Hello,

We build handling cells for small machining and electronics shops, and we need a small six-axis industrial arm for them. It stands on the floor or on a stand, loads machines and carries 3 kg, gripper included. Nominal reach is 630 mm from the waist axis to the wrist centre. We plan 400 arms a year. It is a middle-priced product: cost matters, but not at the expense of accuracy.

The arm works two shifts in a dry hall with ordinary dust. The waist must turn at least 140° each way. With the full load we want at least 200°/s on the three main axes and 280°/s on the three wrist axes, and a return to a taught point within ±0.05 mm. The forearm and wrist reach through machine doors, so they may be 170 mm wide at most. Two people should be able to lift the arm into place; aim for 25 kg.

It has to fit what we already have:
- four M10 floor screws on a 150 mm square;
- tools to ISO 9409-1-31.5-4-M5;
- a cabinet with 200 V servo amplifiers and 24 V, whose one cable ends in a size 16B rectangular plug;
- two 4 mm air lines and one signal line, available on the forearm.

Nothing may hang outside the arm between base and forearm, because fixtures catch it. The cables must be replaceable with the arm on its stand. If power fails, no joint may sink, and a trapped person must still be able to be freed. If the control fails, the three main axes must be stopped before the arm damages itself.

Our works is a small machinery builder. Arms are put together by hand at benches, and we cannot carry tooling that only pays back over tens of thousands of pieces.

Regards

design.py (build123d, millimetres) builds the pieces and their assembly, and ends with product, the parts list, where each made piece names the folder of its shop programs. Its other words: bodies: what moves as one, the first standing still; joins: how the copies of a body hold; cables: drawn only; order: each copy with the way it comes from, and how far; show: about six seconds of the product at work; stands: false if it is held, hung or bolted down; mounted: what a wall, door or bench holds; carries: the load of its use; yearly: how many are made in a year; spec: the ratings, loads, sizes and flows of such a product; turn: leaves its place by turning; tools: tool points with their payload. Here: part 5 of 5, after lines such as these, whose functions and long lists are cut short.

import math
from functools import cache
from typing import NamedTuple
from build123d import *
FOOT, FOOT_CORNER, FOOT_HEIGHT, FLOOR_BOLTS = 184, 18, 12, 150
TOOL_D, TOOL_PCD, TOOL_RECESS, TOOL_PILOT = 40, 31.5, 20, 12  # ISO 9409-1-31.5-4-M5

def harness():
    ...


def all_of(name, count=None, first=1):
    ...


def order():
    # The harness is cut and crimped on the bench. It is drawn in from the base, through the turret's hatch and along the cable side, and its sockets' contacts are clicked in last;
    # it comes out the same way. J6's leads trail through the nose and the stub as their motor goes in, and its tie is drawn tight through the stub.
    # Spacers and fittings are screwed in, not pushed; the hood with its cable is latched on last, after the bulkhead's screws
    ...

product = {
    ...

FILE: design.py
    # Rails, all from the cabinet through the Han plug:
    #   motor phases, 200 V from one servo amplifier an axis: 2.8 A rated and 8.5 A peak on J1 and J2, 1.6 and 5 A on J3 and J4, 1.1 and 3.3 A on J5, 0.6 and 2.1 A on J6;
    #   brakes, 24 V and 0.3 A each, from the cabinet's brake relays, each with its varistor;
    #   brake release, 24 V and 1 A from a supply of its own that the stop button leaves on: through the board's fuse, the guarded button and the selector, it frees one brake while the button is held;
    #   encoders, 5 V and 0.1 A each, to the amplifiers' serial inputs; the board's 3.6 V cell keeps their turn counts, behind a resistor and a diode;
    #   user signals, 24 V and 2 A, from the round socket to the one on the forearm.
    # No lead has a jacket: each is a braided sleeve round loose, greased ETFE cores of 0.05 mm strands, and so are J6's flying leads.
    # Each servo has an orange one of six cores (U, V, W, earth and brake), 0.5 mm2 in 4.5 mm on J1 and J2 and 0.25 mm2 in 3.5 mm on the others,
    # and a green one of three spiral-screened 0.08 mm2 pairs (supply, data, battery) in 3 mm. The user lead has eight 0.2 mm2 cores; two soft polyurethane tubes carry air at 5 bar.
    # They fill 27% of the J1 sleeve and 40% of the J4 sleeve, and are clipped or tied on both sides of every joint: 325 mm apart at J1, 245 at J4 and 150 at J5.
    # Each core twists by itself, most at J5: 0.7% of shear in its insulation and 0.035% in a strand.
    # Each servo's flying leads end in a plug on the link that carries it, J6's on the forearm, behind a cover or the turret's hatch.
    # A green and yellow 1.5 mm2 wire runs from the Han plug to a stud on the base and on to one on every link: 1.95 m and 0.03 ohm to the wrist, whatever is unplugged.
    # The leads lie with slack between their clips and twist in the J1 and J4 sleeves; they are drawn straight
    # Each amplifier limits its motor's current and trips on thermal overload.
    # The cabinet's two-channel stop button opens the motor contactors and the brake relays, so the brakes fall in.
    "cables": harness(),
    "order": order(),
    "show": [
        {"move": {"waist": -60, "shoulder": 75, "elbow": 10, "roll": 0, "bend": 62, "turn": 0}, "seconds": 1.5},
        {"move": {"shoulder": 88, "elbow": 14, "bend": 45}, "seconds": 0.6},
        {"move": {"shoulder": 50, "elbow": -10, "bend": 95}, "seconds": 0.8},
        {"move": {"waist": 110, "roll": 90, "bend": 70, "turn": 200}, "seconds": 1.6},
        {"move": {"shoulder": 80, "elbow": 20, "roll": 0, "bend": 47, "turn": 90}, "seconds": 0.9},
        {"move": {"waist": 0, "shoulder": 0, "elbow": 0, "roll": 0, "bend": 0, "turn": 0}, "seconds": 1.4},
    ],
    "stands": False,
    "mounted": ["Base-1", *all_of("Anchor bolt", 4)],  # the bolts are M10 x 30 and go 18 deep into the stand
    "carries": [{"on": ["Tool flange-1"], "newtons": 30}],
    "spec": {"grams": 25000, "volts": 200, "mates": [["Tool flange-1", f"PCD {TOOL_PCD}"], ["Base-1", f"holes {FLOOR_BOLTS}"]]},
}
